We sell sets of stereo cards by mail order and to schools, and many customers have nothing to view them with.
We need a hand-held stereoscope viewer for these cards, to sell alongside them.

1. It takes our standard card: 178 x 89 mm, about 1 mm thick. The card carries two pictures side by side, each 76 mm square, with centres 76 mm apart and midway up the card.
2. Cards go in and out by hand without being bent. Once in, a card shifts no more than 2 mm endways.
3. Users' eyes are about 64 mm apart. The pictures must merge without the eyes turning outward, and neither eye should see the other's picture.
4. A user with normal sight sees the full height of each picture with relaxed eyes. Users up to 3 dioptres short-sighted can focus without spectacles.
5. Focus is set by hand with a push of 1 to 4 N, and stays set when the viewer is held on end.
6. One hand holds it from below and the other stays free. The viewer must not droop or tip in that hand under its own weight.
7. It keeps room light out of the eyes, clears the nose and is soft against the face.
8. It weighs no more than 300 g without a card.
9. Packed, the body fits within 350 x 150 x 120 mm. Anything that comes off without tools may lie beside it.
10. It lives in heated homes and classrooms. Focusing must not jam as the air turns damp or dry with the seasons.
11. We need 30,000 a year.

The maker is a general small-goods factory. It has presses, plastics moulding, wood machining, lathes, wire forming, die casting and assembly benches, and regular suppliers for plating, painting, optics, textiles and standard hardware.

# The design

**What the card and the eyes demand**

1. **Loads.** Forces are small. Viewer and card weigh about 2.5 N, and the holder with its card about 0.4 N. I add a careless 10 N press on the far end of the body.

2. **An open rail, not a box.** A closed box must be wider than the 178 mm card, and the body may only be 150 mm wide. A bellows still needs a card frame of that width. So the card rides on a crossbar that slides along a rail and pulls off for packing.

3. **Focal length 200 mm.** The card stands on the crossbar, 4 mm above the rail, so its middle is 48.5 mm up. The lens axes are 40 mm up, and the picture's top is therefore 46.5 mm above them. With the eye 45 to 50 mm behind a 13 mm board, the opening on the card side needs a half-height of 46.5/200 x 63 = 14.6 mm; it has 15.
   - At 150 mm focal length the half-height would be at least 46.5/150 x 58 = 18 mm, more than a 32 mm lens has.
   - At 250 mm the viewer grows by 50 mm to about 365, past the limit.

**Making 76 mm pictures meet 64 mm eyes**

4. **Off-centre lenses.** Lenses centred on the eyes would leave each picture's centre 6 mm outside its axis, so the eyes would have to diverge. I use squares cut off-centre, with optical centres 88 mm apart and windows 64 mm apart. Each picture's centre then lies 6 mm inside its axis, and each eye turns in by 6/200, or 1.7 degrees. The radius is 104 mm: 104/0.52 = 200 mm focal length.

5. **Lens board.** This is 13 mm cherry: sockets 11 mm deep and a 2 mm lip. The lenses stand high to meet the card. About 2.7 mm of wood remains at each socket's upper outer corner, so they can't go much higher. Each lens lies on foam under a 1 mm aluminium retainer. The retainer's screws sit 3 mm toward the nose, so that it fits one way only and the wedge can't be reversed.

6. **Septum and post.** A cherry septum 73 mm long divides the view. The post on its end is 28 mm wide and 70 mm high, to hide the other eye's picture. It also stops the crossbar.
   - Width: with the eye 58 mm from the lens and the card at 200 mm, the line to the pictures' dividing line crosses the lens 32 - 58 x 44/200 = 19.2 mm from the middle and the post's far face at 19.2 x 124/200 = 11.9 mm. An 18 mm post reaches only 9 and shows a strip about 5 mm past the dividing line. This one reaches 14, which leaves 2 mm a side for eyes set wider apart.
   - Height: the line to the pictures' top crosses the lens 40 + 58 x 46.5/200 = 53.5 mm up and the post at 53.5 + 33 x 76/200 = 66 mm. A post 64 mm high would show some of the other picture's top over it. This one is 67 mm high at its edges and 70 in the middle.

**A holder that slides, stays and comes off**

7. **Rail.** It is 5 mm maple, a harder wood than cherry, because the holder rubs on it. The tongue is 32 mm wide. A 10 N press on the end acts 162 mm from the tongue's root: 1,620/133 = 12 MPa, low for maple, which breaks at about 100.

8. **Groove.** It is 32.5 mm wide. A 4-point rise in moisture swells flat-sawn maple by about 1.4 %, or 0.45 mm here, so I allow 0.5. The groove's width lies along the crossbar's grain and hardly changes.

9. **Friction instead of a clamp screw.** A screw would need a second action at every focus. A 0.5 mm phosphor bronze spring presses up on the rail with two arms, at an estimated 1.5 N each, and pulls the groove's floor down on top. Two faces at 3 N and a friction of 0.4 give 2.4 N. Two tabs lanced from the arms form a finger grip under the middle, where a push doesn't cock the bar.

10. **Card loops.** Two loops of 1.5 mm spring wire hold the card between legs 3.5 mm apart. Their tops lean out to 179.5 mm between inner faces.

**A handle that stays where it is put**

11. **Folding.** A fixed handle makes the viewer about 203 mm high against 120 allowed. This one folds along the rail until its swelling meets the wood, about 95 degrees from upright either way.

12. **Hinge friction.** Cheeks simply riveted tight would lose their grip with slight wear. Here two disc springs press the rims of two domed cheeks on a 2 mm steel leaf with about 146 N. At a friction of 0.15 and a radius of 8 mm that holds 2 x 146 x 0.15 x 8 = 350 N mm. The whole weight 50 mm from the pivot asks 125 N mm. After 0.2 mm of wear the springs still give about 122 N. The rivet's shoulder sets their height, so the riveting force can't.

13. **Fixing.** The bracket's 20 mm screws pass through the rail and 13.8 mm into the septum. The rail alone offers only 5 mm of thread.

**Keeping light out**

14. **Hood.** A drawn shell of this outline needs deep tooling. A flat 0.5 mm aluminium blank wraps round the board instead, black inside. It is deep at the temples, short at the brow and open at the nose. Velvet binding covers its edge.

**Processes at 30,000 a year**

- Rail, lens board, post and crossbar: routed in fixtures, with radii that suit the cutters. The septum is cut from moulded strip and drilled.
- Handle: beech, turned, bored and slit.
- Hood, retainers, gaskets, bracket, leaf, ferrule and spring: press tools. This asks for one thickness per piece and radii at the bends.
- Rivet: cold headed, then spun over at assembly. Card loops: bent on a wire former.
- Bought: lenses, velvet binding, wood screws, hood tacks, brads, DIN 2093 disc springs and the ISO 8746 grooved pin.

**Order of assembly**

1. Drive the brads into the board, slip on the hood, tack it and bind its edge.
2. Fit gaskets, lenses and retainers from the card side.
3. Screw the septum to the board and the post to the septum.
4. Screw the rail on from below, trapping the hood's ends.
5. Press the ferrule on the handle, then drive in the leaf and the pin. Add bracket, disc springs and rivet, and spin the rivet over.
6. Screw the bracket through the rail into the septum.
7. Press the wires into the crossbar, screw on the spring and slide the holder on.

**Against the brief**

| Need | Verdict |
|---|---|
| Card in and out unbent, 2 mm endways | Drops in from above, with 1.5 mm of play as drawn. To be tested: a loop that leans 1 degree too far out moves its top, 38 mm up, by 0.7 mm, which makes 2.2. The loops must be set to a gauge after pressing, to keep the sum within 2 |
| Merging without divergence | Met: eyes turn in 1.7 degrees at 200 mm, and still about 0.4 at the 3-dioptre setting |
| Own picture only | To be tested; at 200 mm the post is calculated to reach 2 mm a side past the line to the dividing line, and at least 1 mm above the line to the pictures' top |
| Full picture height | To be tested; with lens errors I estimate a field of 46 to 50 mm against 46.5. The low end misses; a crossbar 1 mm thinner would lower the card enough |
| 3 dioptres short-sighted | Met: needs the card 116 mm from the lens; range 89 to 218 |
| Push of 1 to 4 N, stays on end | 2.4 N calculated against 0.4 N of weight; to be tested |
| Grip holds the weight | Met: 0.35 N m, about 0.29 worn, against 0.13 |
| Light, nose, comfort | To be tested on faces |
| 300 g | Met: 247 g |
| Packed 350 x 150 x 120 | Met: about 315 x 136 x 107, holder off |
| Seasons | To be tested; 0.05 mm of play left in the damp case, before cutting tolerances. Those must be fixed first and the groove widened by as much |
| 30,000 a year | Not shown yet: the processes suit, but cycle times for routing and assembly have to be worked out |

**Weak spots, the first still open**

- The bracket is a soft pressing. I estimate that a side push of 5 N on the handle starts to yield it and 15 to 30 N bends it for good, so it won't survive a hard knock. Even the careless 10 N, put sideways on the handle, is too much. It needs thicker or harder steel before release.
- The holder cocks if pushed at one end of the bar.
- Its grip fades over the rail's last 23 mm, beyond the focal plane.
- If the holder is slid well in, the folding handle lands on the finger grip first.
- The user looks up 2.4 degrees to the card's middle.
- With the card drawn in to 116 mm for a short-sighted user, the post hides about 11 mm of each picture's inner edge. At 200 mm it hides 4 to 5 mm.

design.py (build123d, millimetres) builds the pieces and their assembly, and ends with product, the parts list, where each made piece names the folder of its shop programs. Its other words: bodies: what moves as one, the first standing still; joins: how the copies of a body hold; joints: a tree, each at 0 in the pose drawn; holds_by: the pair that keeps a setting, or hand, or load; flexible: thin and springy; stops: copies that meet at the end of a range; order: each copy with the way it comes from, and how far; show: about six seconds of the product at work; stands: false if it is held, hung or bolted down; set: formed after fitting; comes_out: pulls right out; yearly: how many are made in a year; spec: the ratings, loads, sizes and flows of such a product.

FILE: design.py
"""Hand stereoscope: wooden body, aluminium hood, folding handle and sliding card holder."""
from functools import cache
from math import asin, cos, degrees, radians, sin, sqrt, tan

from build123d import *


# The viewer's own frame: x along the rail toward the face, z up from the rail's top, origin at its wide end.
# Outlines are lists of (x, y, corner radius).

# Slotted round-head wood screws to DIN 96 as (diameter, length), and their holes by diameter
BODY_SCREW, BRACKET_SCREW = (2, 16), (2.5, 20)
SHORT_SCREW = (2, 8)
PILOT, CLEAR = {2: 1.4, 2.5: 1.8}, {2: 2.2, 2.5: 2.7}
PILOT_DEEP, PILOT_BRACKET, PILOT_SHORT = 14, 16, 8

# Rail
RAIL_L, RAIL_T, HEAD_W, TONGUE_W = 255, 5, 76, 32
RAIL_EDGE = [(0, HEAD_W / 2, 1), (-27, HEAD_W / 2, 50), (-47, 31, 60), (-69, 27, 35), (-87.5, TONGUE_W / 2, 20), (-RAIL_L, TONGUE_W / 2, 1)]
RAIL_SCREW_X, RAIL_SCREW_Y = -6, 24

# Lens board: an oval of a flat bottom, two side arcs and a crown, with a bead on the card side
BOARD_T, FLAT_W, SIDE_R = 13, 72, 28.5
BOARD_H, CROWN_FLAT = 73, 5
BEAD_T, BEAD_OUT, BEAD_R = 4.5, 3.5, 2
BRAD_WAY, BRAD_HEAD = 50, (1.8, 0.5)  # a brad pins the short grain at each end of the bead
BRAD, BRAD_PILOT = (1, 8), (0.9, 8.5)
CROWN_RUN, CROWN_RISE = (FLAT_W - CROWN_FLAT) / 2, BOARD_H - 2 * SIDE_R
CROWN_R = SIDE_R + (CROWN_RUN**2 + CROWN_RISE**2) / (2 * CROWN_RISE)
CROWN_ANGLE = degrees(asin(CROWN_RUN / (CROWN_R - SIDE_R)))

# Lenses: off-centre squares of plano-convex crown glass, focal length 200. They stand as high as the board allows,
# and their field, 46 to 50 above and below the axis, takes in the card's 76 mm pictures.
LENS, LENS_T, LENS_CORNER, LENS_R = 32, 11, 5, 104
EYE_PITCH, OPTICAL_PITCH, LENS_Z, LENS_PLAY = 64, 88, 40, 0.2
WINDOW, WINDOW_R, WINDOW_BEVEL, SOCKET_DEPTH = 27, 3.5, 1, 11
GASKET_T = 1.5  # foam on the socket's lip, squeezed by about a quarter
DECENTRE = (OPTICAL_PITCH - EYE_PITCH) / 2

# Lens retainers: the lens's crown bulges through the opening and bears on its rim, the thin edge on a tab
RETAINER_L, RETAINER_T, LUG_PITCH = 40, 1, 42
LUG_X = -3  # toward the nose, so that the retainer, and with it the wedge, fits one way only
RETAINER_EDGE = [(-RETAINER_L / 2, 19, 4), (LUG_X, 27, 10), (RETAINER_L / 2, 17.5, 6)]
OPENING_L, OPENING_W, OPENING_R, TAB_AT, TAB_W, TAB_R = 34, 30, 3, 14, 12, 1
BULGE = LENS_R - sqrt(LENS_R**2 - (OPENING_W / 2) ** 2)
TAB_H = LENS_R - sqrt(LENS_R**2 - (DECENTRE + TAB_AT) ** 2) - BULGE

# Hood: its face edge as (way round from the middle of the underside, depth from the bead)
HOOD_T, HOOD_X = 0.5, BEAD_T - BOARD_T
FACE_EDGE = [(11, 0), (11.5, 11), (13.5, 19.5), (19, 27.5), (27, 33), (41, 40), (51, 46.5), (59, 54.5),
             (67, 62.5), (77, 66.5), (87, 64.5), (98, 58), (111, 49), (125, 41)]
BROW_DEPTH = 32
TACK_HEAD, TACK_WAY, TACK_DEPTH = (6.5, 3), 95, 4
TACK, TACK_HOLE = (1.2, 10), 1.4
HOOD_HOLE = 3  # for the rail's screws, with play for the board's girth
TRIM_W, TRIM_T, TRIM_LAP, TRIM_FROM = 5.6, 3.6, 3.9, 10.5

# Septum and its end post
SEPTUM_L, SEPTUM_H, SEPTUM_FOOT, SEPTUM_TOP = 73, 53, 9, 4
POST_W, POST_T, POST_H, POST_RISE = 28, 4.5, 67, 3  # hides the other eye's picture
POST_X = -BOARD_T - SEPTUM_L - POST_T
POST_SCREW_Z, SEPTUM_SCREW_Z = (12, 28), 31
SINK_D, SINK_DEPTH = 6, 8  # in the board, for the head of the septum's screw

# Hinge: the rims of two domed cheeks grip the greased leaf, steel on steel. The rivet's shoulder seats in the near dome, so its
# length alone sets the two disc springs on the far dome: 146 N, which holds 0.35 N m, and 122 N after 0.2 of wear.
HINGE_X, PIVOT_DROP, FOLD = -53, 15.5, 95
CHEEK_D, NECK_W, EAR_D, EAR_PITCH, EAR_NECK, EAR_BLEND, NOTCH_R = 19, 10, 12, 26, 7, 2.5, 1.2
BRACKET_T, BRACKET_R, ROLL_ANGLE = 1.2, 0.8, 70
DOME_D, DOME_H, DOME_R, DOME_FILLET = 14.5, 2, 4, 0.3
DISC_D, DISC_HOLE, DISC_T, DISC_FREE, DISC_H = 12.5, 6.2, 0.35, 0.8, 0.5  # DIN 2093 C 12.5, free and as fitted
LEAF_T, LEAF_D, LEAF_R = 2, 18, 0.5
RIVET_TAIL_D, RIVET_TAIL_H = 7.2, 1
RIVET_D, TENON_D, RIVET_PLAY, RIVET_HEAD_D, RIVET_HEAD_H = 6, 4, 0.15, 9, 1.8
CROWN_Y = LEAF_T / 2 + BRACKET_T + DOME_H
SHOULDER_L = 2 * CROWN_Y - BRACKET_T + 2 * DISC_H

# Handle: its outline as (radius, way from the neck's end, corner radius)
FERRULE_D, FERRULE_L, FERRULE_T, FERRULE_R, FERRULE_DROP = 12, 7, 0.4, 0.8, 9.9
HANDLE_L, NECK_L, NECK_R = 95, FERRULE_L - FERRULE_T, FERRULE_D / 2 - FERRULE_T + 0.04
COLLAR = [(NECK_R - 1, 0, 0), (NECK_R, 1, 0), (NECK_R, NECK_L, 0), (7.2, NECK_L, 0), (10.2, 9.2, 3), (10.2, 12.3, 1)]
SWELL = [(8.7, 13.3, 1), (8.1, 19.5, 30), (11.4, 43.5, 55), (7.3, 66, 100), (2.3, HANDLE_L - 0.7, 1.2), (0, HANDLE_L, 0)]

# The leaf's tang wedges the slit neck out against the ferrule, its tail is driven into the bore, and a stud pins all three
TANG_W, TANG_L, TAIL_W, TAIL_L = 7.5, 6, 4.2, 22
SLIT_W, SLIT_L, BORE_D, BORE_L = LEAF_T - 0.1, TANG_L + LEAF_R, 4.4, 30
SLOT = (TANG_W + 1.3, LEAF_T + 0.3, 0.3)  # in the ferrule, for the tang
STUD_D, STUD_L, STUD_HEAD, STUD_Z = 2, 10, (3.6, 1.3), 3.3  # ISO 8746, from the far side; its grooves bite in the tang
NECK_DROP = FERRULE_DROP + FERRULE_T

CARD_L, CARD_PLAY, CARD_X = 178, 1.5, -195  # standard stereo card
BAR_L, BAR_W, BAR_END_W, BAR_MIDDLE, BAR_T = 178, 26, 14, 60, 10
GROOVE_W, GROOVE_DEPTH, LEAD_IN = TONGUE_W + 0.5, 6, 2
WIRE_D, WIRE_HOLE, WIRE_Y, WIRE_IN = 1.5, 1.4, 80, 8
WIRE_UP, WIRE_GAP, WIRE_R, WIRE_LEAN = 26, 5, 4, 40
WIRE_SLOPE = ((CARD_L + CARD_PLAY + WIRE_D) / 2 - WIRE_Y) / sin(radians(WIRE_LEAN)) - WIRE_GAP / 2
SPRING_T, SPRING_W, SPRING_R, SPRING_PAD, SPRING_PITCH = 0.5, 12, 3, 9, 46
ARM_ROOT, ARM_REACH, SKID_L, SKID_ANGLE = 16.5, 24, 3, 40  # the skids lead the rail's end in
ARM_FREE = 8  # degrees by which the arms are bent further than they sit: 1.5 N each

# Two tabs, lanced from the spring's arms, lean together as a finger grip: pushed there, the holder doesn't cock
GRIP_W, GRIP_L, GRIP_ROOT, GRIP_ANGLE, GRIP_R, GRIP_CORNER, LANCE_GAP = 6, 8, 3, 120, 1.5, 2, 0.8
GRIP_TIP = GRIP_ROOT + radians(GRIP_ANGLE) * (GRIP_R + SPRING_T / 2) + GRIP_L

ROLL, PITCH, LIFT = 21, 8.5, 113.9
POSE = Pos(0, 0, LIFT) * Rot(0, -PITCH, 0) * Rot(ROLL - 90, 0, 0)


def rounded(corners):
    """A face with a radius of its own at each corner."""
    with BuildSketch() as outline:
        with BuildLine():
            Polyline([c[:2] for c in corners], close=True)
        make_face()
        for x, y, radius in corners:
            if radius:
                fillet(outline.vertices().sort_by_distance((x, y, 0))[0], radius)
    return outline.sketch


def both_sides(corners):
    return corners + [(x, -y, radius) for x, y, radius in reversed(corners)]


def turned(corners):
    with BuildPart() as piece:
        revolve(Plane.XZ * rounded(corners), Axis.Z)
    return piece.part


@cache
def half_oval(out):
    """Half the line round the board's seat for the hood, or one further out, from underside to crown."""
    top = HOOD_T + BOARD_H
    with BuildLine() as line:
        Line((0, HOOD_T - out), (FLAT_W / 2, HOOD_T - out))
        CenterArc((FLAT_W / 2, HOOD_T + SIDE_R), SIDE_R + out, -90, 180 - CROWN_ANGLE)
        CenterArc((CROWN_FLAT / 2, top - CROWN_R), CROWN_R + out, 90 - CROWN_ANGLE, CROWN_ANGLE)
        Line((CROWN_FLAT / 2, top + out), (0, top + out))
    return line.wire()


def oval(out=0):
    with BuildSketch() as face:
        with BuildLine():
            add(half_oval(out))
            mirror(about=Plane.YZ)
        make_face()
    return face.face()


GIRTH = 2 * half_oval(HOOD_T / 2).length
TACKS = [(way, TACK_DEPTH) for way in (GIRTH - TACK_WAY, GIRTH / 2, TACK_WAY)]
BRADS = [(way, -BEAD_T / 2, BEAD_OUT - HOOD_T / 2) for way in (GIRTH - BRAD_WAY, BRAD_WAY)]
HOOD_SCREWS = [(way, RAIL_SCREW_X - HOOD_X) for way in (RAIL_SCREW_Y, GIRTH - RAIL_SCREW_Y)]


def on_hood(way, depth, out=0):
    """The plane that touches the hood's middle surface at a point of its flat blank, or one further out."""
    line, side, t = half_oval(HOOD_T / 2), 1 if way < GIRTH / 2 else -1, 1 - abs(1 - 2 * way / GIRTH)
    spot, along = line @ t, line % t
    return Plane((side * spot.X, spot.Y, depth), (along.X, side * along.Y, 0), (side * along.Y, -along.X, 0)).offset(out)


def face_edge():
    """The hood's face edge in the flat."""
    return Edge.make_spline([*FACE_EDGE, (GIRTH / 2, BROW_DEPTH), *[(GIRTH - way, depth) for way, depth in reversed(FACE_EDGE)]])


def make_rail():
    with BuildPart() as rail:
        extrude(rounded(both_sides(RAIL_EDGE)), RAIL_T, dir=(0, 0, -1))
        with Locations((RAIL_SCREW_X, RAIL_SCREW_Y), (RAIL_SCREW_X, -RAIL_SCREW_Y)):
            Hole(CLEAR[BODY_SCREW[0]] / 2)
        with Locations((HINGE_X, 0)), GridLocations(EAR_PITCH, 0, 2, 1):
            Hole(CLEAR[BRACKET_SCREW[0]] / 2)
    return rail.part


SOCKET_SIZE = (LENS + 2 * LENS_PLAY, LENS + 2 * LENS_PLAY, LENS_CORNER + LENS_PLAY)
WINDOW_SIZE = (WINDOW, WINDOW, WINDOW_R)
LUGS = [(y * (EYE_PITCH / 2 + LUG_X), LENS_Z + z * LUG_PITCH / 2) for y in (1, -1) for z in (1, -1)]


def make_lens_board():
    """The card side lies on z = 0."""
    with BuildPart() as board:
        extrude(oval(BEAD_OUT), BEAD_T, dir=(0, 0, 1))
        fillet(board.edges().filter_by(Plane.XY), BEAD_R)
        split(bisect_by=Plane.ZX)  # the bead ends at the rail
        extrude(oval(), BOARD_T, dir=(0, 0, 1))
        for size, depth in ((SOCKET_SIZE, SOCKET_DEPTH), (WINDOW_SIZE, BOARD_T)):
            with BuildSketch(), Locations((0, LENS_Z)), GridLocations(EYE_PITCH, 0, 2, 1):
                RectangleRounded(*size)
            extrude(amount=depth, mode=Mode.SUBTRACT)
        chamfer(board.faces().sort_by(Axis.Z)[-1].inner_wires().edges(), WINDOW_BEVEL)
        with Locations((0, SEPTUM_SCREW_Z, BOARD_T)):
            CounterBoreHole(CLEAR[BODY_SCREW[0]] / 2, SINK_D / 2, SINK_DEPTH)
        with Locations(LUGS):
            Hole(PILOT[SHORT_SCREW[0]] / 2, PILOT_SHORT)
        with Locations([on_hood(way, BEAD_T + depth, -HOOD_T / 2) for way, depth in HOOD_SCREWS]):
            Hole(PILOT[BODY_SCREW[0]] / 2, PILOT_DEEP)
        with Locations([on_hood(way, BEAD_T + depth, out) for way, depth, out in BRADS]):
            Hole(BRAD_PILOT[0] / 2, BRAD_PILOT[1])
    return board.part


def make_lens():
    """The flat face lies on z = 0; the thick edge is at +x."""
    with BuildPart() as lens:
        with BuildSketch():
            RectangleRounded(LENS, LENS, LENS_CORNER)
        extrude(amount=-LENS_T)
        with Locations((DECENTRE, 0, LENS_R - LENS_T)):
            Sphere(LENS_R, rotation=(90, 0, 0), mode=Mode.INTERSECT)
    return lens.part


def make_gasket():
    with BuildPart() as gasket:
        with BuildSketch():
            RectangleRounded(LENS, LENS, LENS_CORNER)
            RectangleRounded(*WINDOW_SIZE, mode=Mode.SUBTRACT)
        extrude(amount=GASKET_T)
    return gasket.part


def make_retainer():
    """Its outer face lies on z = 0; the tab is at -x."""
    with BuildPart() as retainer:
        with BuildSketch():
            add(rounded(both_sides(RETAINER_EDGE)))
            RectangleRounded(OPENING_L, OPENING_W, OPENING_R, mode=Mode.SUBTRACT)
            with Locations((LUG_X, 0)), GridLocations(0, LUG_PITCH, 1, 2):
                Circle(CLEAR[SHORT_SCREW[0]] / 2, mode=Mode.SUBTRACT)
        extrude(amount=RETAINER_T, dir=(0, 0, 1))
        with BuildSketch(Plane.XZ):
            with BuildLine():
                x, z = -TAB_AT - RETAINER_T / 2, RETAINER_T / 2
                FilletPolyline((-RETAINER_L / 2, z), (x, z), (x, RETAINER_T + TAB_H), radius=TAB_R + z)
            trace(line_width=RETAINER_T)
        extrude(amount=TAB_W / 2, both=True)
    return retainer.part


def make_hood():
    """The edge that meets the bead lies on z = 0."""
    first, *flat, last = face_edge().positions([k / 160 for k in range(161)])
    flat = [first - (0, 1), *flat, last - (0, 1)]
    edge = Face.make_surface_from_curves(*[Edge.make_spline([on_hood(p.X, p.Y, out).origin for p in flat]) for out in (-1, 1)])
    with BuildPart() as hood:
        extrude(oval(HOOD_T) - oval(), max(p.Y for p in flat) + 2, dir=(0, 0, 1))
        add(hood.solid().split(edge, Keep.ALL).sort_by(Axis.Z)[0], mode=Mode.REPLACE)
        for spots, d in ((TACKS, TACK_HOLE), (HOOD_SCREWS, HOOD_HOLE)):
            with Locations([on_hood(*spot) for spot in spots]):
                Hole(d / 2, 2 * HOOD_T)
    return hood.part


def make_trim():
    """Velvet binding, folded over the hood's face edge."""
    edge, sections = face_edge(), []
    for k in range(61):
        t = (TRIM_FROM + (edge.length - 2 * TRIM_FROM) * k / 60) / edge.length
        inward = (edge % t).cross(Vector(0, 0, 1))
        middle = edge @ t + inward * (TRIM_LAP - TRIM_W / 2)
        skin = on_hood(middle.X, middle.Y)
        across = skin.x_dir * inward.X + Vector(0, 0, inward.Y)
        sections.append(Plane(skin.origin, across, across.cross(skin.z_dir)))
    with BuildPart() as trim:
        with BuildSketch(*sections):
            Ellipse(TRIM_W / 2, TRIM_T / 2)
            with Locations((TRIM_W / 2, 0)):
                Rectangle(2 * TRIM_LAP, HOOD_T, mode=Mode.SUBTRACT)
        loft()
    return trim.part


SEPTUM_SIDE = [(SEPTUM_FOOT / 2, 0), (SEPTUM_TOP / 2, SEPTUM_H - 0.8), (SEPTUM_TOP / 2 - 0.8, SEPTUM_H)]
SEPTUM_SECTION = SEPTUM_SIDE + [(-y, z) for y, z in reversed(SEPTUM_SIDE)]
SEPTUM_PILOTS = [  # mouth, direction, diameter, depth
    *[((HINGE_X + BOARD_T + side * EAR_PITCH / 2, 0, 0), (0, 0, 1), PILOT[BRACKET_SCREW[0]], PILOT_BRACKET) for side in (-1, 1)],
    *[((-SEPTUM_L, 0, z), (1, 0, 0), PILOT[BODY_SCREW[0]], PILOT_DEEP) for z in POST_SCREW_Z],
    ((0, 0, SEPTUM_SCREW_Z), (-1, 0, 0), PILOT[BODY_SCREW[0]], PILOT_DEEP),
]


def make_septum():
    with BuildPart() as septum:
        with BuildSketch(Plane.YZ):
            Polygon(*SEPTUM_SECTION, align=None)
        extrude(amount=-SEPTUM_L)
        for mouth, along, d, depth in SEPTUM_PILOTS:
            with Locations(Plane(mouth, z_dir=along)):
                Hole(d / 2, depth)
    return septum.part


def make_post():
    with BuildPart() as post:
        with BuildSketch():
            with BuildLine():
                Polyline((-POST_W / 2, POST_H), (-POST_W / 2, 0), (POST_W / 2, 0), (POST_W / 2, POST_H))
                ThreePointArc((POST_W / 2, POST_H), (0, POST_H + POST_RISE), (-POST_W / 2, POST_H))
            make_face()
        extrude(amount=POST_T)
        with Locations([(0, z) for z in POST_SCREW_Z]):
            Hole(CLEAR[BODY_SCREW[0]] / 2)
    return post.part


def bracket_base():
    with BuildSketch() as base:
        Rectangle(EAR_PITCH, EAR_NECK)
        with GridLocations(EAR_PITCH, 0, 2, 1):
            Circle(EAR_D / 2)
        fillet(base.vertices().filter_by(lambda v: abs(v.X) < EAR_PITCH / 2), EAR_BLEND)
    return base.sketch


def cheek_roots():
    """Where the cheeks' necks leave the base, with a radius in each notch."""
    with BuildSketch() as roots:
        Rectangle(CHEEK_D, EAR_NECK)
        Rectangle(NECK_W, CHEEK_D)
        fillet(roots.vertices().sort_by_distance((0, 0, 0))[:4], NOTCH_R)
    return roots.sketch


def cheek_outline():
    """A cheek and its neck, about the pivot."""
    with BuildSketch() as cheek:
        Circle(CHEEK_D / 2)
        Rectangle(NECK_W, PIVOT_DROP, align=(Align.CENTER, Align.MAX))
        fillet(cheek.vertices().filter_by_position(Axis.Y, 1 - PIVOT_DROP, -1), 1)
    return cheek.sketch


def bracket_fold():
    """The middle line of one side, from the base to the cheek's end."""
    y, z = (LEAF_T + BRACKET_T) / 2, BRACKET_T / 2
    knee = EAR_NECK / 2 + 0.1 + (BRACKET_R + z) * tan(radians(45 + ROLL_ANGLE / 2))
    corners = [(0, z), (knee, z), (y, z + (knee - y) / tan(radians(ROLL_ANGLE))), (y, PIVOT_DROP + CHEEK_D / 2)]
    return FilletPolyline(corners, radius=BRACKET_R + z)


def dome(radius):
    """All that lies under one face of a dome, which runs out into the cheek's face at z = 0."""
    rim, below = DOME_D / 2 + DOME_FILLET, -BRACKET_T / 2
    return turned([(0, below, 0), (rim, below, 0), (rim, 0, 0), (DOME_D / 2, 0, DOME_FILLET), (DOME_D / 2 - DOME_H, DOME_H, radius), (0, DOME_H, 0)])


def make_bracket():
    """The base lies on z = 0; the near cheek, which takes the rivet's tenon, is at +y."""
    fold, outside, inside = bracket_fold(), dome(DOME_R), dome(DOME_FILLET)
    with BuildPart() as outline:
        extrude(Plane.XZ * Pos(0, PIVOT_DROP) * cheek_outline(), CROWN_Y, both=True)
        Box(NECK_W, CHEEK_D, 2 * PIVOT_DROP)
        extrude(cheek_roots(), BRACKET_R + BRACKET_T, dir=(0, 0, 1))
    with BuildPart() as bracket:
        with BuildSketch(Plane.YZ):
            trace(fold.edges(), line_width=BRACKET_T)
            mirror(about=Plane.YZ)
        extrude(amount=CHEEK_D, both=True)
        add(outline.part, mode=Mode.INTERSECT)
        extrude(bracket_base(), BRACKET_T, dir=(0, 0, 1))
        for side, d in ((1, TENON_D), (-1, RIVET_D)):
            cheek = Plane((0, side * LEAF_T / 2, PIVOT_DROP), z_dir=(0, side, 0))
            add(cheek.offset(BRACKET_T) * outside)
            add(cheek * inside, mode=Mode.SUBTRACT)
            with Locations(cheek.offset(CROWN_Y)):
                Hole((d + RIVET_PLAY) / 2, CROWN_Y)
        with GridLocations(EAR_PITCH, 0, 2, 1):
            Hole(CLEAR[BRACKET_SCREW[0]] / 2)
    return bracket.part


def make_disc_spring():
    """As fitted; its outer edge lies on z = 0."""
    inner, outer = DISC_HOLE / 2, DISC_D / 2
    return turned([(outer, 0, 0), (outer, DISC_T, 0), (inner, DISC_H, 0), (inner, DISC_H - DISC_T, 0)])


def make_leaf():
    """The pivot is the origin. The shoulder seats on the ferrule."""
    step = -NECK_DROP - TANG_L
    side = [(NECK_W / 2, 0, 0), (NECK_W / 2, -FERRULE_DROP, LEAF_R), (TANG_W / 2, -FERRULE_DROP, LEAF_R), (TANG_W / 2, step, LEAF_R),
            (TAIL_W / 2, step, LEAF_R), (TAIL_W / 2, step - TAIL_L + 3, 0), (LEAF_T / 2, step - TAIL_L, 0)]
    with BuildPart() as leaf:
        with BuildSketch():
            Circle(LEAF_D / 2)
            add(rounded([(-x, y, radius) for x, y, radius in side] + side[::-1]))
            Circle((RIVET_D + RIVET_PLAY) / 2, mode=Mode.SUBTRACT)
            with Locations((0, -NECK_DROP - STUD_Z)):
                Circle(STUD_D / 2, mode=Mode.SUBTRACT)
        extrude(amount=LEAF_T)
    return leaf.part


RIVET_BODY = [(0, RIVET_HEAD_H, 0), (RIVET_HEAD_D / 2, RIVET_HEAD_H, 1.2), (RIVET_HEAD_D / 2, 0, 0), (RIVET_D / 2, 0, 0),
              (RIVET_D / 2, -SHOULDER_L, 0), (TENON_D / 2, -SHOULDER_L, 0)]

def make_rivet():
    """As set, its tenon spun over the near dome; the head bears on z = 0."""
    crown = -SHOULDER_L - BRACKET_T
    end = crown - RIVET_TAIL_H
    return turned([*RIVET_BODY, (TENON_D / 2, crown, 0), (RIVET_TAIL_D / 2, crown, 0), (RIVET_TAIL_D / 2, end + 0.4, 0.3), (RIVET_TAIL_D / 4, end, 8), (0, end, 0)])

def make_ferrule():
    """The closed end lies on z = 0; the stud enters from -y."""
    with BuildPart() as ferrule:
        Cylinder(FERRULE_D / 2, FERRULE_L, align=(Align.CENTER, Align.CENTER, Align.MIN))
        fillet(ferrule.edges().sort_by(Axis.Z)[0], FERRULE_R + FERRULE_T)
        offset(amount=-FERRULE_T, openings=ferrule.faces().sort_by(Axis.Z)[-1])
        with BuildSketch():
            RectangleRounded(*SLOT)
        extrude(amount=FERRULE_T, mode=Mode.SUBTRACT)
        with Locations(Plane((0, -FERRULE_D / 2, FERRULE_T + STUD_Z), z_dir=(0, -1, 0))):
            Hole(CLEAR[STUD_D] / 2, FERRULE_D / 2)
    return ferrule.part


def make_handle():
    """The neck's end lies on z = 0."""
    with BuildPart() as handle:
        add(turned([(0, 0, 0), *COLLAR, *SWELL]))
        Hole(BORE_D / 2, BORE_L)
        Box(FERRULE_D, SLIT_W, 2 * SLIT_L, mode=Mode.SUBTRACT)
        with Locations(Plane((0, 0, STUD_Z), z_dir=(0, 1, 0))):
            Hole(STUD_D / 2)
    return handle.part


BAR_EDGE = [(-BAR_L / 2, BAR_END_W / 2, 2), (-BAR_MIDDLE / 2, BAR_W / 2, 100), (BAR_MIDDLE / 2, BAR_W / 2, 100), (BAR_L / 2, BAR_END_W / 2, 2)]


def make_crossbar():
    """It lies along x, its underside on z = 0."""
    with BuildPart() as bar:
        extrude(rounded(both_sides(BAR_EDGE)), BAR_T, dir=(0, 0, 1))
        Box(GROOVE_W, 2 * BAR_W, 2 * GROOVE_DEPTH, mode=Mode.SUBTRACT)
        groove = bar.edges().filter_by(lambda edge: abs(edge.center().X) <= GROOVE_W / 2 + 0.01 and 0.01 < edge.center().Z < BAR_T - 0.01)
        chamfer(groove.filter_by(Axis.Y, reverse=True), LEAD_IN)
        with GridLocations(SPRING_PITCH, 0, 2, 1):
            Hole(PILOT[SHORT_SCREW[0]] / 2, PILOT_SHORT)
        with Locations((0, 0, BAR_T)), GridLocations(2 * WIRE_Y, WIRE_GAP, 2, 2):
            Hole(WIRE_HOLE / 2, WIRE_IN)
    return bar.part


def make_card_wire():
    """The legs enter the crossbar at z = 0; the loop leans to +x, round the card's end."""
    lean = Vector(sin(radians(WIRE_LEAN)), 0, cos(radians(WIRE_LEAN)))
    knee = Vector(0, WIRE_GAP / 2, WIRE_UP)
    top = knee + lean * WIRE_SLOPE
    with BuildPart() as wire:
        with BuildLine() as path:
            leg = FilletPolyline((0, WIRE_GAP / 2, -WIRE_IN), knee, top, radius=WIRE_R)
            mirror(leg, Plane.XZ)
            TangentArc(top, top - (0, WIRE_GAP, 0), tangent=lean)
        with BuildSketch(Plane.XY.offset(-WIRE_IN)), Locations((0, WIRE_GAP / 2)):
            Circle(WIRE_D / 2)
        sweep(path=path.wire())
    return wire.part


def spring_outline(reach):
    with BuildSketch() as cross:
        RectangleRounded(2 * reach, SPRING_W, GRIP_CORNER)
        SlotCenterToCenter(SPRING_PITCH, SPRING_PAD, rotation=90)
        fillet(cross.vertices().sort_by_distance((0, 0, 0))[:4], 2.5)
    return cross.sketch


def spring_windows():
    """What the grip's tabs leave in the arms."""
    with BuildSketch() as windows, GridLocations(GRIP_TIP + GRIP_ROOT, 0, 2, 1):
        RectangleRounded(GRIP_TIP - GRIP_ROOT + 2 * LANCE_GAP, GRIP_W + 2 * LANCE_GAP, SPRING_T / 2)
    return windows.sketch


def spring_bow():
    """The middle line of one arm, from the centre to the end of its skid."""
    z, rise = SPRING_T / 2, GROOVE_DEPTH - RAIL_T + 0.2
    skid = (ARM_REACH + SKID_L, z + rise - SKID_L * tan(radians(SKID_ANGLE)))
    return FilletPolyline((0, z), (ARM_ROOT, z), (ARM_REACH, z + rise), skid, radius=SPRING_R + z)


def make_spring():
    """The underside of its middle lies on z = 0; the arms rise to the rail, and the grip hangs below."""
    bow = spring_bow()
    with BuildPart() as spring:
        with BuildSketch(Plane.XZ):
            trace(bow.edges(), line_width=SPRING_T)
            mirror(about=Plane.YZ)
        extrude(amount=SPRING_PITCH, both=True)
        extrude(spring_outline(ARM_REACH + SKID_L) - spring_windows(), GROOVE_DEPTH, both=True, mode=Mode.INTERSECT)
        with BuildSketch(Plane.XZ):
            with BuildLine():
                root = Line((0, SPRING_T / 2), (GRIP_ROOT, SPRING_T / 2))
                bend = JernArc(root @ 1, root % 1, GRIP_R + SPRING_T / 2, -GRIP_ANGLE)
                PolarLine(bend @ 1, GRIP_L, -GRIP_ANGLE)
            trace(line_width=SPRING_T)
            mirror(about=Plane.YZ)
        extrude(amount=GRIP_W / 2, both=True)
        fillet(spring.edges().filter_by(Plane.XZ).sort_by(Axis.Z)[:4], GRIP_CORNER)
        with GridLocations(0, SPRING_PITCH, 1, 2):
            Hole(CLEAR[SHORT_SCREW[0]] / 2)
    return spring.part


def make_screw(d, length):
    """DIN 96; the head bears on z = 0."""
    head = 0.7 * d
    with BuildPart() as screw:
        add(turned([(0, head, 0), (d, head, 0.65 * d), (d, 0, 0), (d / 2, 0, 0), (d / 2, d - length, 0), (0, -length, 0)]))
        with Locations((0, 0, head)):
            Box(3 * d, d / 4, head, mode=Mode.SUBTRACT)
    return screw.part


def make_nail(d, length, head_d, head_h, point=2):
    """The domed head bears on z = 0."""
    with BuildPart() as nail:
        with BuildSketch(Plane.XZ):
            with BuildLine():
                Polyline((0, head_h), (0, -length), (d / 2, point - length), (d / 2, 0), (head_d / 2, 0))
                TangentArc((0, head_h), (head_d / 2, 0), tangent=(1, 0))
            make_face()
        revolve(axis=Axis.Z)
    return nail.part


if __name__ == "__main__":
    down = Rot(180, 0, 0)
    board = POSE * Plane.YZ.offset(-BOARD_T).location
    hood = POSE * Plane.YZ.offset(HOOD_X).location
    post = POSE * Plane.YZ.offset(POST_X).location
    hinge = POSE * Pos(HINGE_X, 0, -RAIL_T) * down
    pivot = POSE * Pos(HINGE_X, 0, -RAIL_T - PIVOT_DROP) * Rot(90, 0, 0)
    holder = POSE * Pos(CARD_X, 0, -GROOVE_DEPTH)
    eyes = [board * Pos(0, LENS_Z) * Rot(0, 0, a) * Pos(EYE_PITCH / 2, 0) for a in (0, 180)]
    lens, gasket, retainer = make_lens(), make_gasket(), make_retainer()
    tack, brad, disc, wire = make_nail(*TACK, *TACK_HEAD), make_nail(*BRAD, *BRAD_HEAD), make_disc_spring(), make_card_wire()
    body_screw, bracket_screw, short_screw = make_screw(*BODY_SCREW), make_screw(*BRACKET_SCREW), make_screw(*SHORT_SCREW)
    assembly = Compound(children=[
        POSE * make_rail(),  # Rail-1
        board * make_lens_board(),  # Lens board-1
        *[eye * Pos(0, 0, LENS_T - BULGE) * gasket for eye in eyes],  # Lens gasket
        *[eye * Pos(0, 0, LENS_T - BULGE) * lens for eye in eyes],  # Lens
        *[eye * Pos(0, 0, -RETAINER_T) * retainer for eye in eyes],  # Lens retainer
        *[board * Pos(*lug, -RETAINER_T) * down * short_screw for lug in LUGS],  # Retainer screw
        hood * make_hood(),  # Hood-1
        *[hood * on_hood(*spot, HOOD_T / 2).location * tack for spot in TACKS],  # Hood tack
        *[hood * on_hood(*spot).location * brad for spot in BRADS],  # Bead brad
        hood * make_trim(),  # Velvet trim-1
        POSE * Pos(-BOARD_T, 0) * make_septum(),  # Septum-1
        board * Pos(0, SEPTUM_SCREW_Z, BOARD_T - SINK_DEPTH) * body_screw,  # Septum screw-1
        post * make_post(),  # End post-1
        *[post * Pos(0, z) * down * body_screw for z in POST_SCREW_Z],  # Post screw
        *[POSE * Pos(RAIL_SCREW_X, side * RAIL_SCREW_Y, -RAIL_T) * down * Rot(0, 0, 90) * body_screw for side in (1, -1)],  # Rail screw
        hinge * make_bracket(),  # Hinge bracket-1
        *[hinge * Pos(side * EAR_PITCH / 2, 0, BRACKET_T) * Rot(0, 0, 90 + side * 35) * bracket_screw for side in (1, -1)],  # Bracket screw
        *[pivot * Pos(0, 0, -CROWN_Y - DISC_H) * Rot(a, 0, 0) * disc for a in (0, 180)],  # Disc spring
        pivot * down * Pos(0, 0, CROWN_Y + 2 * DISC_H) * make_rivet(),  # Pivot rivet-1
        pivot * Pos(0, 0, -LEAF_T / 2) * make_leaf(),  # Hinge leaf-1
        hinge * Pos(0, 0, PIVOT_DROP + FERRULE_DROP) * make_ferrule(),  # Ferrule-1
        hinge * Pos(0, 0, PIVOT_DROP + NECK_DROP) * make_handle(),  # Handle-1
        pivot * down * Pos(0, NECK_DROP + STUD_Z, FERRULE_D / 2) * make_nail(STUD_D, STUD_L, *STUD_HEAD, point=0.5),  # Tang stud-1
        holder * Rot(0, 0, 90) * make_crossbar(),  # Crossbar-1
        *[holder * Rot(0, 0, a) * Pos(WIRE_Y, 0, BAR_T) * wire for a in (90, -90)],  # Card wire
        holder * Pos(0, 0, -SPRING_T) * make_spring(),  # Friction spring-1
        *[holder * Pos(0, side * SPRING_PITCH / 2, -SPRING_T) * down * short_screw for side in (1, -1)],  # Spring screw
    ])


def at(x, y, z):
    return list((POSE * Pos(x, y, z)).position)


def toward(x, y, z):
    return [b - a for a, b in zip(at(0, 0, 0), at(x, y, z))]


def outward(way):
    normal = on_hood(way, 0).z_dir
    return toward(0, normal.X, normal.Y)


def wood_screw(d, length):
    thread = {"male": True, "d": d, "pitch": -0.45 * d, "from": [0, 0, -0.3 * length], "to": [0, 0, -length]}
    return {"bought": f"slotted round-head wood screw DIN 96 {d}x{length}", "material": "steel", "finish": "blackened steel", "threads": [thread]}


STAIN = "mahogany"  # the tint of the varnish
SLIDE_IN, SLIDE_OFF = POST_X - BAR_W / 2 - CARD_X, -RAIL_L - ARM_REACH - SKID_L - CARD_X
EYE, CARD, UP, DOWN, NEAR, FAR = toward(1, 0, 0), toward(-1, 0, 0), toward(0, 0, 1), toward(0, 0, -1), toward(0, -1, 0), toward(0, 1, 0)

product = {
    "name": "Hand stereoscope",
    "yearly": 30000,
    "pieces": {
        "Rail": {"folder": "rail", "material": "maple", "finish": STAIN},
        "Lens board": {"folder": "lens_board", "material": "cherry", "finish": STAIN},
        "Septum": {"folder": "septum", "material": "cherry", "finish": STAIN},
        "End post": {"folder": "end_post", "material": "cherry", "finish": STAIN},
        "Crossbar": {"folder": "crossbar", "material": "cherry", "finish": STAIN},
        "Handle": {"folder": "handle", "material": "beech", "finish": "teak"},  # amber varnish
        "Hood": {"folder": "hood", "material": "aluminium 3003-H14", "finish": "aluminium", "inside": "black paint"},
        "Lens retainer": {"folder": "lens_retainer", "material": "aluminium 3003-H14", "finish": "aluminium"},
        "Lens gasket": {"folder": "lens_gasket", "material": "foam", "finish": "black foam"},
        "Hinge bracket": {"folder": "hinge_bracket", "material": "steel DC01", "finish": "nickel"},
        "Hinge leaf": {"folder": "hinge_leaf", "material": "mild steel S235", "finish": "blackened steel"},
        "Pivot rivet": {"folder": "pivot_rivet", "material": "cold-heading steel C10C", "finish": "nickel", "set": True},
        "Ferrule": {"folder": "ferrule", "material": "brass C260", "finish": "nickel"},
        "Card wire": {"folder": "card_wire", "material": "spring steel", "finish": "nickel"},
        "Friction spring": {"folder": "friction_spring", "material": "phosphor bronze", "finish": "bronze", "flexible": True},
        "Disc spring": {"bought": f"disc spring DIN 2093 C {DISC_D} x {DISC_HOLE} x {DISC_T}, free height {DISC_FREE}", "material": "spring steel", "finish": "nickel", "flexible": True},
        "Lens": {"bought": "stereoscope lens 32 x 32 x 11, plano-convex wedge, f 200", "material": "glass", "finish": "clear"},
        "Velvet trim": {"bought": "velvet edge binding 6 mm, cut to length", "material": "fabric", "finish": "#8e1220 fabric"},
        "Hood tack": {"bought": "upholstery nail 1.2 x 10, domed head", "material": "steel", "finish": "nickel"},
        "Bead brad": {"bought": "wire brad 1 x 8, round head", "material": "steel", "finish": "blackened steel"},
        "Tang stud": {"bought": "round-head grooved pin ISO 8746 2 x 10", "material": "steel", "finish": "nickel"},
        "Rail screw": wood_screw(*BODY_SCREW),
        "Post screw": wood_screw(*BODY_SCREW),
        "Septum screw": wood_screw(*BODY_SCREW),
        "Bracket screw": wood_screw(*BRACKET_SCREW),
        "Retainer screw": wood_screw(*SHORT_SCREW),
        "Spring screw": wood_screw(*SHORT_SCREW),
    },
    "bodies": {
        "viewer": ["Rail-1"],
        "handle": ["Handle-1", "Ferrule-1", "Hinge leaf-1", "Tang stud-1"],
        "holder": ["Crossbar-1", "Card wire-1", "Card wire-2", "Friction spring-1", "Spring screw-1", "Spring screw-2"],
    },
    "joins": [
        ["Velvet trim-1", "Hood-1", "glue"],
        ["Bead brad-1", "Lens board-1", "press"],
        ["Bead brad-2", "Lens board-1", "press"],
        ["Pivot rivet-1", "Hinge bracket-1", "stake"],
        ["Ferrule-1", "Handle-1", "press"],
        ["Hinge leaf-1", "Handle-1", "press"],
        ["Tang stud-1", "Hinge leaf-1", "press"],
        ["Card wire-1", "Crossbar-1", "press"],
        ["Card wire-2", "Crossbar-1", "press"],
    ],
    "joints": [
        {"name": "fold", "type": "hinge", "on": "viewer", "moves": "handle", "at": at(HINGE_X, 0, -RAIL_T - PIVOT_DROP), "axis": FAR,
         "range": [-FOLD, FOLD], "holds_by": ["Hinge bracket-1", "Hinge leaf-1"]},
        {"name": "focus", "type": "slide", "on": "viewer", "moves": "holder", "at": at(CARD_X, 0, 0), "axis": EYE,
         "range": [SLIDE_OFF, SLIDE_IN], "comes_out": True, "holds_by": ["Friction spring-1", "Rail-1"]},
    ],
    "stops": [
        {"joint": "fold", "at": -FOLD, "between": ["Handle-1", "Rail-1"]},
        {"joint": "fold", "at": FOLD, "between": ["Handle-1", "Rail-1"]},
        {"joint": "focus", "at": SLIDE_IN, "between": ["Crossbar-1", "End post-1"]},
    ],
    "order": [
        {"put": ["Lens board-1"]},
        *[{"put": [f"Bead brad-{k}"], "from": outward(spot[0]), "travel": 15} for k, spot in enumerate(BRADS, 1)],
        {"put": ["Hood-1"], "from": EYE, "travel": 20},
        *[{"put": [f"Hood tack-{k}"], "from": outward(spot[0]), "travel": 15} for k, spot in enumerate(TACKS, 1)],
        {"put": ["Velvet trim-1"], "from": EYE, "travel": 70},  # it is folded on bit by bit
        {"put": ["Lens gasket-1", "Lens gasket-2"], "from": CARD, "travel": 15},
        {"put": ["Lens-1", "Lens-2"], "from": CARD, "travel": 15},
        {"put": ["Lens retainer-1", "Lens retainer-2"], "from": CARD, "travel": 15},
        {"put": [f"Retainer screw-{k}" for k in range(1, 5)], "from": CARD, "travel": 15},
        {"put": ["Septum-1"], "from": CARD, "travel": 15},
        {"put": ["Septum screw-1"], "from": EYE, "travel": 100},
        {"put": ["End post-1"], "from": CARD, "travel": 15},
        {"put": ["Post screw-1", "Post screw-2"], "from": CARD, "travel": 20},
        {"put": ["Rail-1"], "from": DOWN, "travel": 15},
        {"put": ["Rail screw-1", "Rail screw-2"], "from": DOWN, "travel": 20},
        {"group": "grip", "steps": [
            {"put": ["Handle-1"]},
            {"put": ["Ferrule-1"], "from": UP, "travel": 12},
            {"put": ["Hinge leaf-1"], "from": UP, "travel": 30},
            {"put": ["Tang stud-1"], "from": FAR, "travel": 12},
            {"put": ["Hinge bracket-1"], "from": UP, "travel": 30},
            {"put": ["Disc spring-1"], "from": FAR, "travel": 12},
            {"put": ["Disc spring-2"], "from": FAR, "travel": 12},
            {"put": ["Pivot rivet-1"], "from": FAR, "travel": 20},
        ]},
        {"put": ["@grip"], "from": DOWN, "travel": 15},
        {"put": ["Bracket screw-1", "Bracket screw-2"], "from": DOWN, "travel": 21},
        {"group": "card holder", "steps": [
            {"put": ["Crossbar-1"]},
            {"put": ["Card wire-1", "Card wire-2"], "from": UP, "travel": 12},
            {"put": ["Friction spring-1"], "from": DOWN, "travel": 10},
            {"put": ["Spring screw-1", "Spring screw-2"], "from": DOWN, "travel": 12},
        ]},
        {"put": ["@card holder"], "from": CARD, "travel": 95},
    ],
    "show": [
        {"move": {"focus": 85}, "seconds": 1.6},
        {"move": {"focus": 0}, "seconds": 1.6},
        {"move": {"fold": FOLD}, "seconds": 1.4},
        {"move": {"fold": 0}, "seconds": 1.4},
    ],
    "stands": False,
    "spec": {"size": [320, None, None], "grams": 247},
}
